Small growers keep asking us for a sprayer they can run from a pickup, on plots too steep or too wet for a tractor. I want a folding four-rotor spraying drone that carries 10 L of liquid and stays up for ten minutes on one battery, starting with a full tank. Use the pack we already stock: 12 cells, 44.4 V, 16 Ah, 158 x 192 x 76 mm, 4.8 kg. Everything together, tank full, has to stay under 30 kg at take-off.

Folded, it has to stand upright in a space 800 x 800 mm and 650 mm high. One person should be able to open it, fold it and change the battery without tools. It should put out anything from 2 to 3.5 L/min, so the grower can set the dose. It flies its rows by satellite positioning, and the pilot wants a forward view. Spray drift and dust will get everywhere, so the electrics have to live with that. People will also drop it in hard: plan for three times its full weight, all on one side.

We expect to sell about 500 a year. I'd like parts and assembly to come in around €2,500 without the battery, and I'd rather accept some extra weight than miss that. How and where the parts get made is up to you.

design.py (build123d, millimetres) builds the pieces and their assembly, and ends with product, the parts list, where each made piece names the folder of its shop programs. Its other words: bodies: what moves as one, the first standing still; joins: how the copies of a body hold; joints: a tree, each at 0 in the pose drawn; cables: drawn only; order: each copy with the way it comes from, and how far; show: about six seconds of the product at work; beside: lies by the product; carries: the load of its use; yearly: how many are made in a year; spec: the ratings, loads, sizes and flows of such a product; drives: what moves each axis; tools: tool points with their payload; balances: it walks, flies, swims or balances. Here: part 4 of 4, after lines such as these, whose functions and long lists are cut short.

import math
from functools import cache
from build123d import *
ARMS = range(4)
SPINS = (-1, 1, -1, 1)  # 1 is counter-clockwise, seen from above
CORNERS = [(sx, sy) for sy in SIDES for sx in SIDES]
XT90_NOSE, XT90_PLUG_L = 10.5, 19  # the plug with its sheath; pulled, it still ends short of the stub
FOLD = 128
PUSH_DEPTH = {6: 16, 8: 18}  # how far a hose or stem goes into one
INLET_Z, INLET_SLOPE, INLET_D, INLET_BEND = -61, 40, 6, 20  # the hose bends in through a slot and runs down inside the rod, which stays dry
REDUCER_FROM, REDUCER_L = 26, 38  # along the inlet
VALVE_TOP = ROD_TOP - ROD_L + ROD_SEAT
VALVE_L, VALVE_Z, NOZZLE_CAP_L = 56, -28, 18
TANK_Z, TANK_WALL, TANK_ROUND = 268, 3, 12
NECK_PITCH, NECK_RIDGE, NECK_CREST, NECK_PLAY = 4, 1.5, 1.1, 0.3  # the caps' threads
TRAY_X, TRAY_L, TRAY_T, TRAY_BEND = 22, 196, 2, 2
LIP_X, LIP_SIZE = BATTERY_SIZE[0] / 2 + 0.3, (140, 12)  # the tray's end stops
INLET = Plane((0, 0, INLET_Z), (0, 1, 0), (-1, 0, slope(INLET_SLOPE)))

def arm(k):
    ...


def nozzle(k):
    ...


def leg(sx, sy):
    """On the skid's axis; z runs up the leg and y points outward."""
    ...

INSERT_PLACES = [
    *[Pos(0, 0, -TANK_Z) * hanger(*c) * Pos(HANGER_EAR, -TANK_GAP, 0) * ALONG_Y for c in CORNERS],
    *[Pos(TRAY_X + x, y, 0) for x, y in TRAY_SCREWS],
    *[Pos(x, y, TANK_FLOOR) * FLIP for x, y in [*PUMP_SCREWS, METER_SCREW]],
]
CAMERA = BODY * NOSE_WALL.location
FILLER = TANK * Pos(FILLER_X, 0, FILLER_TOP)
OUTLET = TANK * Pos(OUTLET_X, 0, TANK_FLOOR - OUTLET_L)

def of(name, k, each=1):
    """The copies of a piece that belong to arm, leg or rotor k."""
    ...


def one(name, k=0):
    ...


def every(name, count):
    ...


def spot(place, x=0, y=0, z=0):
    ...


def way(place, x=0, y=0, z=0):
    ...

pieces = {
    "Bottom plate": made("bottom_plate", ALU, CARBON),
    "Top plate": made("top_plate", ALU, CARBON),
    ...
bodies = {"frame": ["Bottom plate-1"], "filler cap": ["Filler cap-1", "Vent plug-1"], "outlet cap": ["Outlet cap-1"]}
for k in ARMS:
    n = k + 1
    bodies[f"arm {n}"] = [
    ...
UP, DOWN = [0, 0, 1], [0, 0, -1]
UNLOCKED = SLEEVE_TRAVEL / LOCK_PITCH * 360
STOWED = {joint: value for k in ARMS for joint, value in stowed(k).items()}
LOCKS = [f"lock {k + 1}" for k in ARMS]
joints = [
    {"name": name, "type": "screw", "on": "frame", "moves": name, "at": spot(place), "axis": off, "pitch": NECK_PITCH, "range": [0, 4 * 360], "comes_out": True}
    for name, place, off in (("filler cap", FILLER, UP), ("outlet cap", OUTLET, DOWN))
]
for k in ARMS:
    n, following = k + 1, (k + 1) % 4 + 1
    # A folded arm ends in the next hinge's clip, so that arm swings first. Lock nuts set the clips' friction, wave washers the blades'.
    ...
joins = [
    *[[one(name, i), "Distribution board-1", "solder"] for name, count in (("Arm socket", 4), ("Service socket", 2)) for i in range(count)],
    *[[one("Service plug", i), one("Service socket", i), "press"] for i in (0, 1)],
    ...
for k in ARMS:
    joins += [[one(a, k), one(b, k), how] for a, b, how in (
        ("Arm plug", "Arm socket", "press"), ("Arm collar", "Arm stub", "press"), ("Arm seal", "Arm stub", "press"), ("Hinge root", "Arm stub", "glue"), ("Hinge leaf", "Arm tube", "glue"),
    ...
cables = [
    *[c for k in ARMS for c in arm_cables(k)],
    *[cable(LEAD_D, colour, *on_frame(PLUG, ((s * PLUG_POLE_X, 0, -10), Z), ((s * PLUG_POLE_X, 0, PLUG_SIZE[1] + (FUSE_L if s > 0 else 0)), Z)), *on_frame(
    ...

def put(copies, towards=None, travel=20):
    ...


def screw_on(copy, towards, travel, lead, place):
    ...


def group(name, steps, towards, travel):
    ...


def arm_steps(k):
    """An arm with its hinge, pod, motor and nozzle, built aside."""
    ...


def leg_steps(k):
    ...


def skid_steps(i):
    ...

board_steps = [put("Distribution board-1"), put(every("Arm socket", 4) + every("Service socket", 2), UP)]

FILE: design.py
shell_steps = [put("Lower shell-1"), put(every("Leg boot", 4) + every("Radio antenna", 2), DOWN), put(every("Radio nut", 2), UP), put("Camera-1", way(CAMERA, z=1)), put(every("Camera screw", 2), way(CAMERA, z=-1), 12)]
canopy_steps = [put("Canopy-1"), put(every("End seal", 2) + every("Side seal", 2), DOWN)]
pump_screws = every("Pump screw", 5)
tank_steps = [
    put("Tank-1"), *[put(one("Tank insert", i), way(place, z=1)) for i, place in enumerate(INSERT_PLACES)],
    screw_on("Outlet cap-1", DOWN, 28, NECK_PITCH, OUTLET), put("Pump-1", DOWN), put(pump_screws[:4], DOWN, 60), put("Flowmeter-1", [0, -1, 0]), put(pump_screws[4], DOWN, 60), put("Hose tee-1", [0, -1, 0]),
    put("Battery tray-1", UP), put(every("Tray screw", 4), UP), put("Battery pad-1", UP), screw_on("Filler cap-1", UP, 20, NECK_PITCH, FILLER), put("Vent plug-1", UP),
]
washers = every("Blade washer", 16)
order = [
    put("Bottom plate-1"), put(every("Entry nut", 4), UP), put(every("Clamp saddle", 8), UP), put(every("Saddle screw", 16), DOWN), put(every("Stub dowel", 4), UP),
    put(every("Board spacer", 4), UP), put(every("Board screw", 4), DOWN), *group("board", board_steps, UP, 40), put(every("Standoff", 4), UP),
    *group("shell", shell_steps, DOWN, 30), put(every("Shell screw", 4), UP, 30),
    *[put(one("Leg socket", k), way(leg(*CORNERS[k]), z=-1)) for k in ARMS], put(every("Socket screw", 12), UP, 30),
    *[step for k in ARMS for step in leg_steps(k)], *skid_steps(0), *skid_steps(1),
    *[step for k in ARMS for step in group(f"arm {k + 1}", arm_steps(k), UP, 70)],
    *[put(one("Arm plug", k), way(arm(k), 1), XT90_NOSE + 0.5) for k in ARMS], put(every("Service plug", 2), UP),
    put(every("Clamp cap", 8), UP, 25), put("Top plate-1", UP), put(every("Clamp screw", 16), UP, 35),
    put("Deck-1", UP, 25), put(every("Deck screw", 4), UP), put("Damping pad-1", UP), put("Flight controller-1", UP), put(["Power module-1", "Receiver-1"], UP),
    put(["Lead entry-1", "Service entry-1"], DOWN), put(every("Entry screw", 4), DOWN, 40),
    *group("canopy", canopy_steps, UP, 50), put(every("Canopy screw", 4), DOWN, 55), put(of("Hose tee", 0, 3)[1:], DOWN), put(every("Tee screw", 2), DOWN),
    put("Mast-1", UP), put("Antenna-1", UP),
    *group("tank", tank_steps, [1, 0, 0], 300), *[put(one("Hanger screw", k), way(leg(*CORNERS[k]), y=1), 35) for k in ARMS],
    {"put": ["Battery cells-1", "Battery frame-1"], "path": [[0, 0, LIP_SIZE[1] - 1], [-240, 0, 0]]}, {"put": every("Battery strap", 2), "in_place": "threaded"},
    put(every("Blade bush", 8), UP, 30), put(every("Blade spring", 8), UP, 25), put(washers[0::2], UP, 25), put(every("CCW blade", 4) + every("CW blade", 4), UP, 25), put(washers[1::2], UP),
    put(every("Blade strap", 4), UP), put(every("Nut washer", 8), UP), put(every("Blade nut", 8), UP), *group("plug", [put("Battery plug-1"), put("Main fuse-1", [0, -1, 0])], [0, -1, 0], 12),
    *[put(c, UP) for c in every("Blade holder", 4)],
]


def spun(turns):
    return {f"rotor {k + 1}": SPINS[k] * 360 * turns for k in ARMS}


FOLDS, CLIPS = ([f"{name} {k + 1}" for k in ARMS] for name in ("fold", "clip"))
show = [
    {"move": STOWED, "seconds": 0.7},
    {"move": dict.fromkeys(LOCKS, UNLOCKED), "seconds": 0.5},
    {"move": {**dict.fromkeys(FOLDS, FOLD - 7), **dict.fromkeys(CLIPS, FOLD)}, "seconds": 1.2},
    {"move": dict.fromkeys(FOLDS + CLIPS, 0), "seconds": 1.2},
    {"move": dict.fromkeys(LOCKS, 0), "seconds": 0.5},
    {"move": dict.fromkeys(STOWED, 0), "seconds": 0.6},
    {"light": True, "seconds": 0.3},
    {"move": spun(6), "seconds": 2.5, "steady": True},
]

product = {
    "name": "Folding four-rotor crop sprayer",
    "yearly": 500,
    "pieces": pieces,
    "bodies": bodies,
    "joins": joins,
    "joints": joints,
    "drives": [{"joint": f"rotor {k + 1}", "by": [one("Stator", k), one("Magnet ring", k)], "rated": 3.5, "peak": 6, "speed": 28800} for k in ARMS],
    "tools": [{"on": "Tank-1", "at": [TRAY_X, 0, TANK_Z - 78], "payload_kg": 10}],
    "balances": True,
    "beside": every("Blade holder", 4),
    "cables": cables,
    "carries": [{"on": ["Tank-1"], "newtons": 100}],
    "spec": {
        "grams": 16500,
        "volts": 44.4,
        "watts": 3500,
        "run_hours": 0.17,
        "loads": [{"on": "Motor base-1", "newtons": 150, "way": UP}, {"in": "Tank-1", "bar": 0.05}],  # full thrust; the tank is vented
        "flows": [{"of": "water", "bar": 5, "in": spot(nozzle(k) * INLET.location, z=REDUCER_FROM + PUSH_DEPTH[INLET_D] + 2), "out": spot(nozzle(k), z=VALVE_TOP - VALVE_L - 5), "bore": 3} for k in ARMS],
    },
    "order": order,
    "show": show,
}
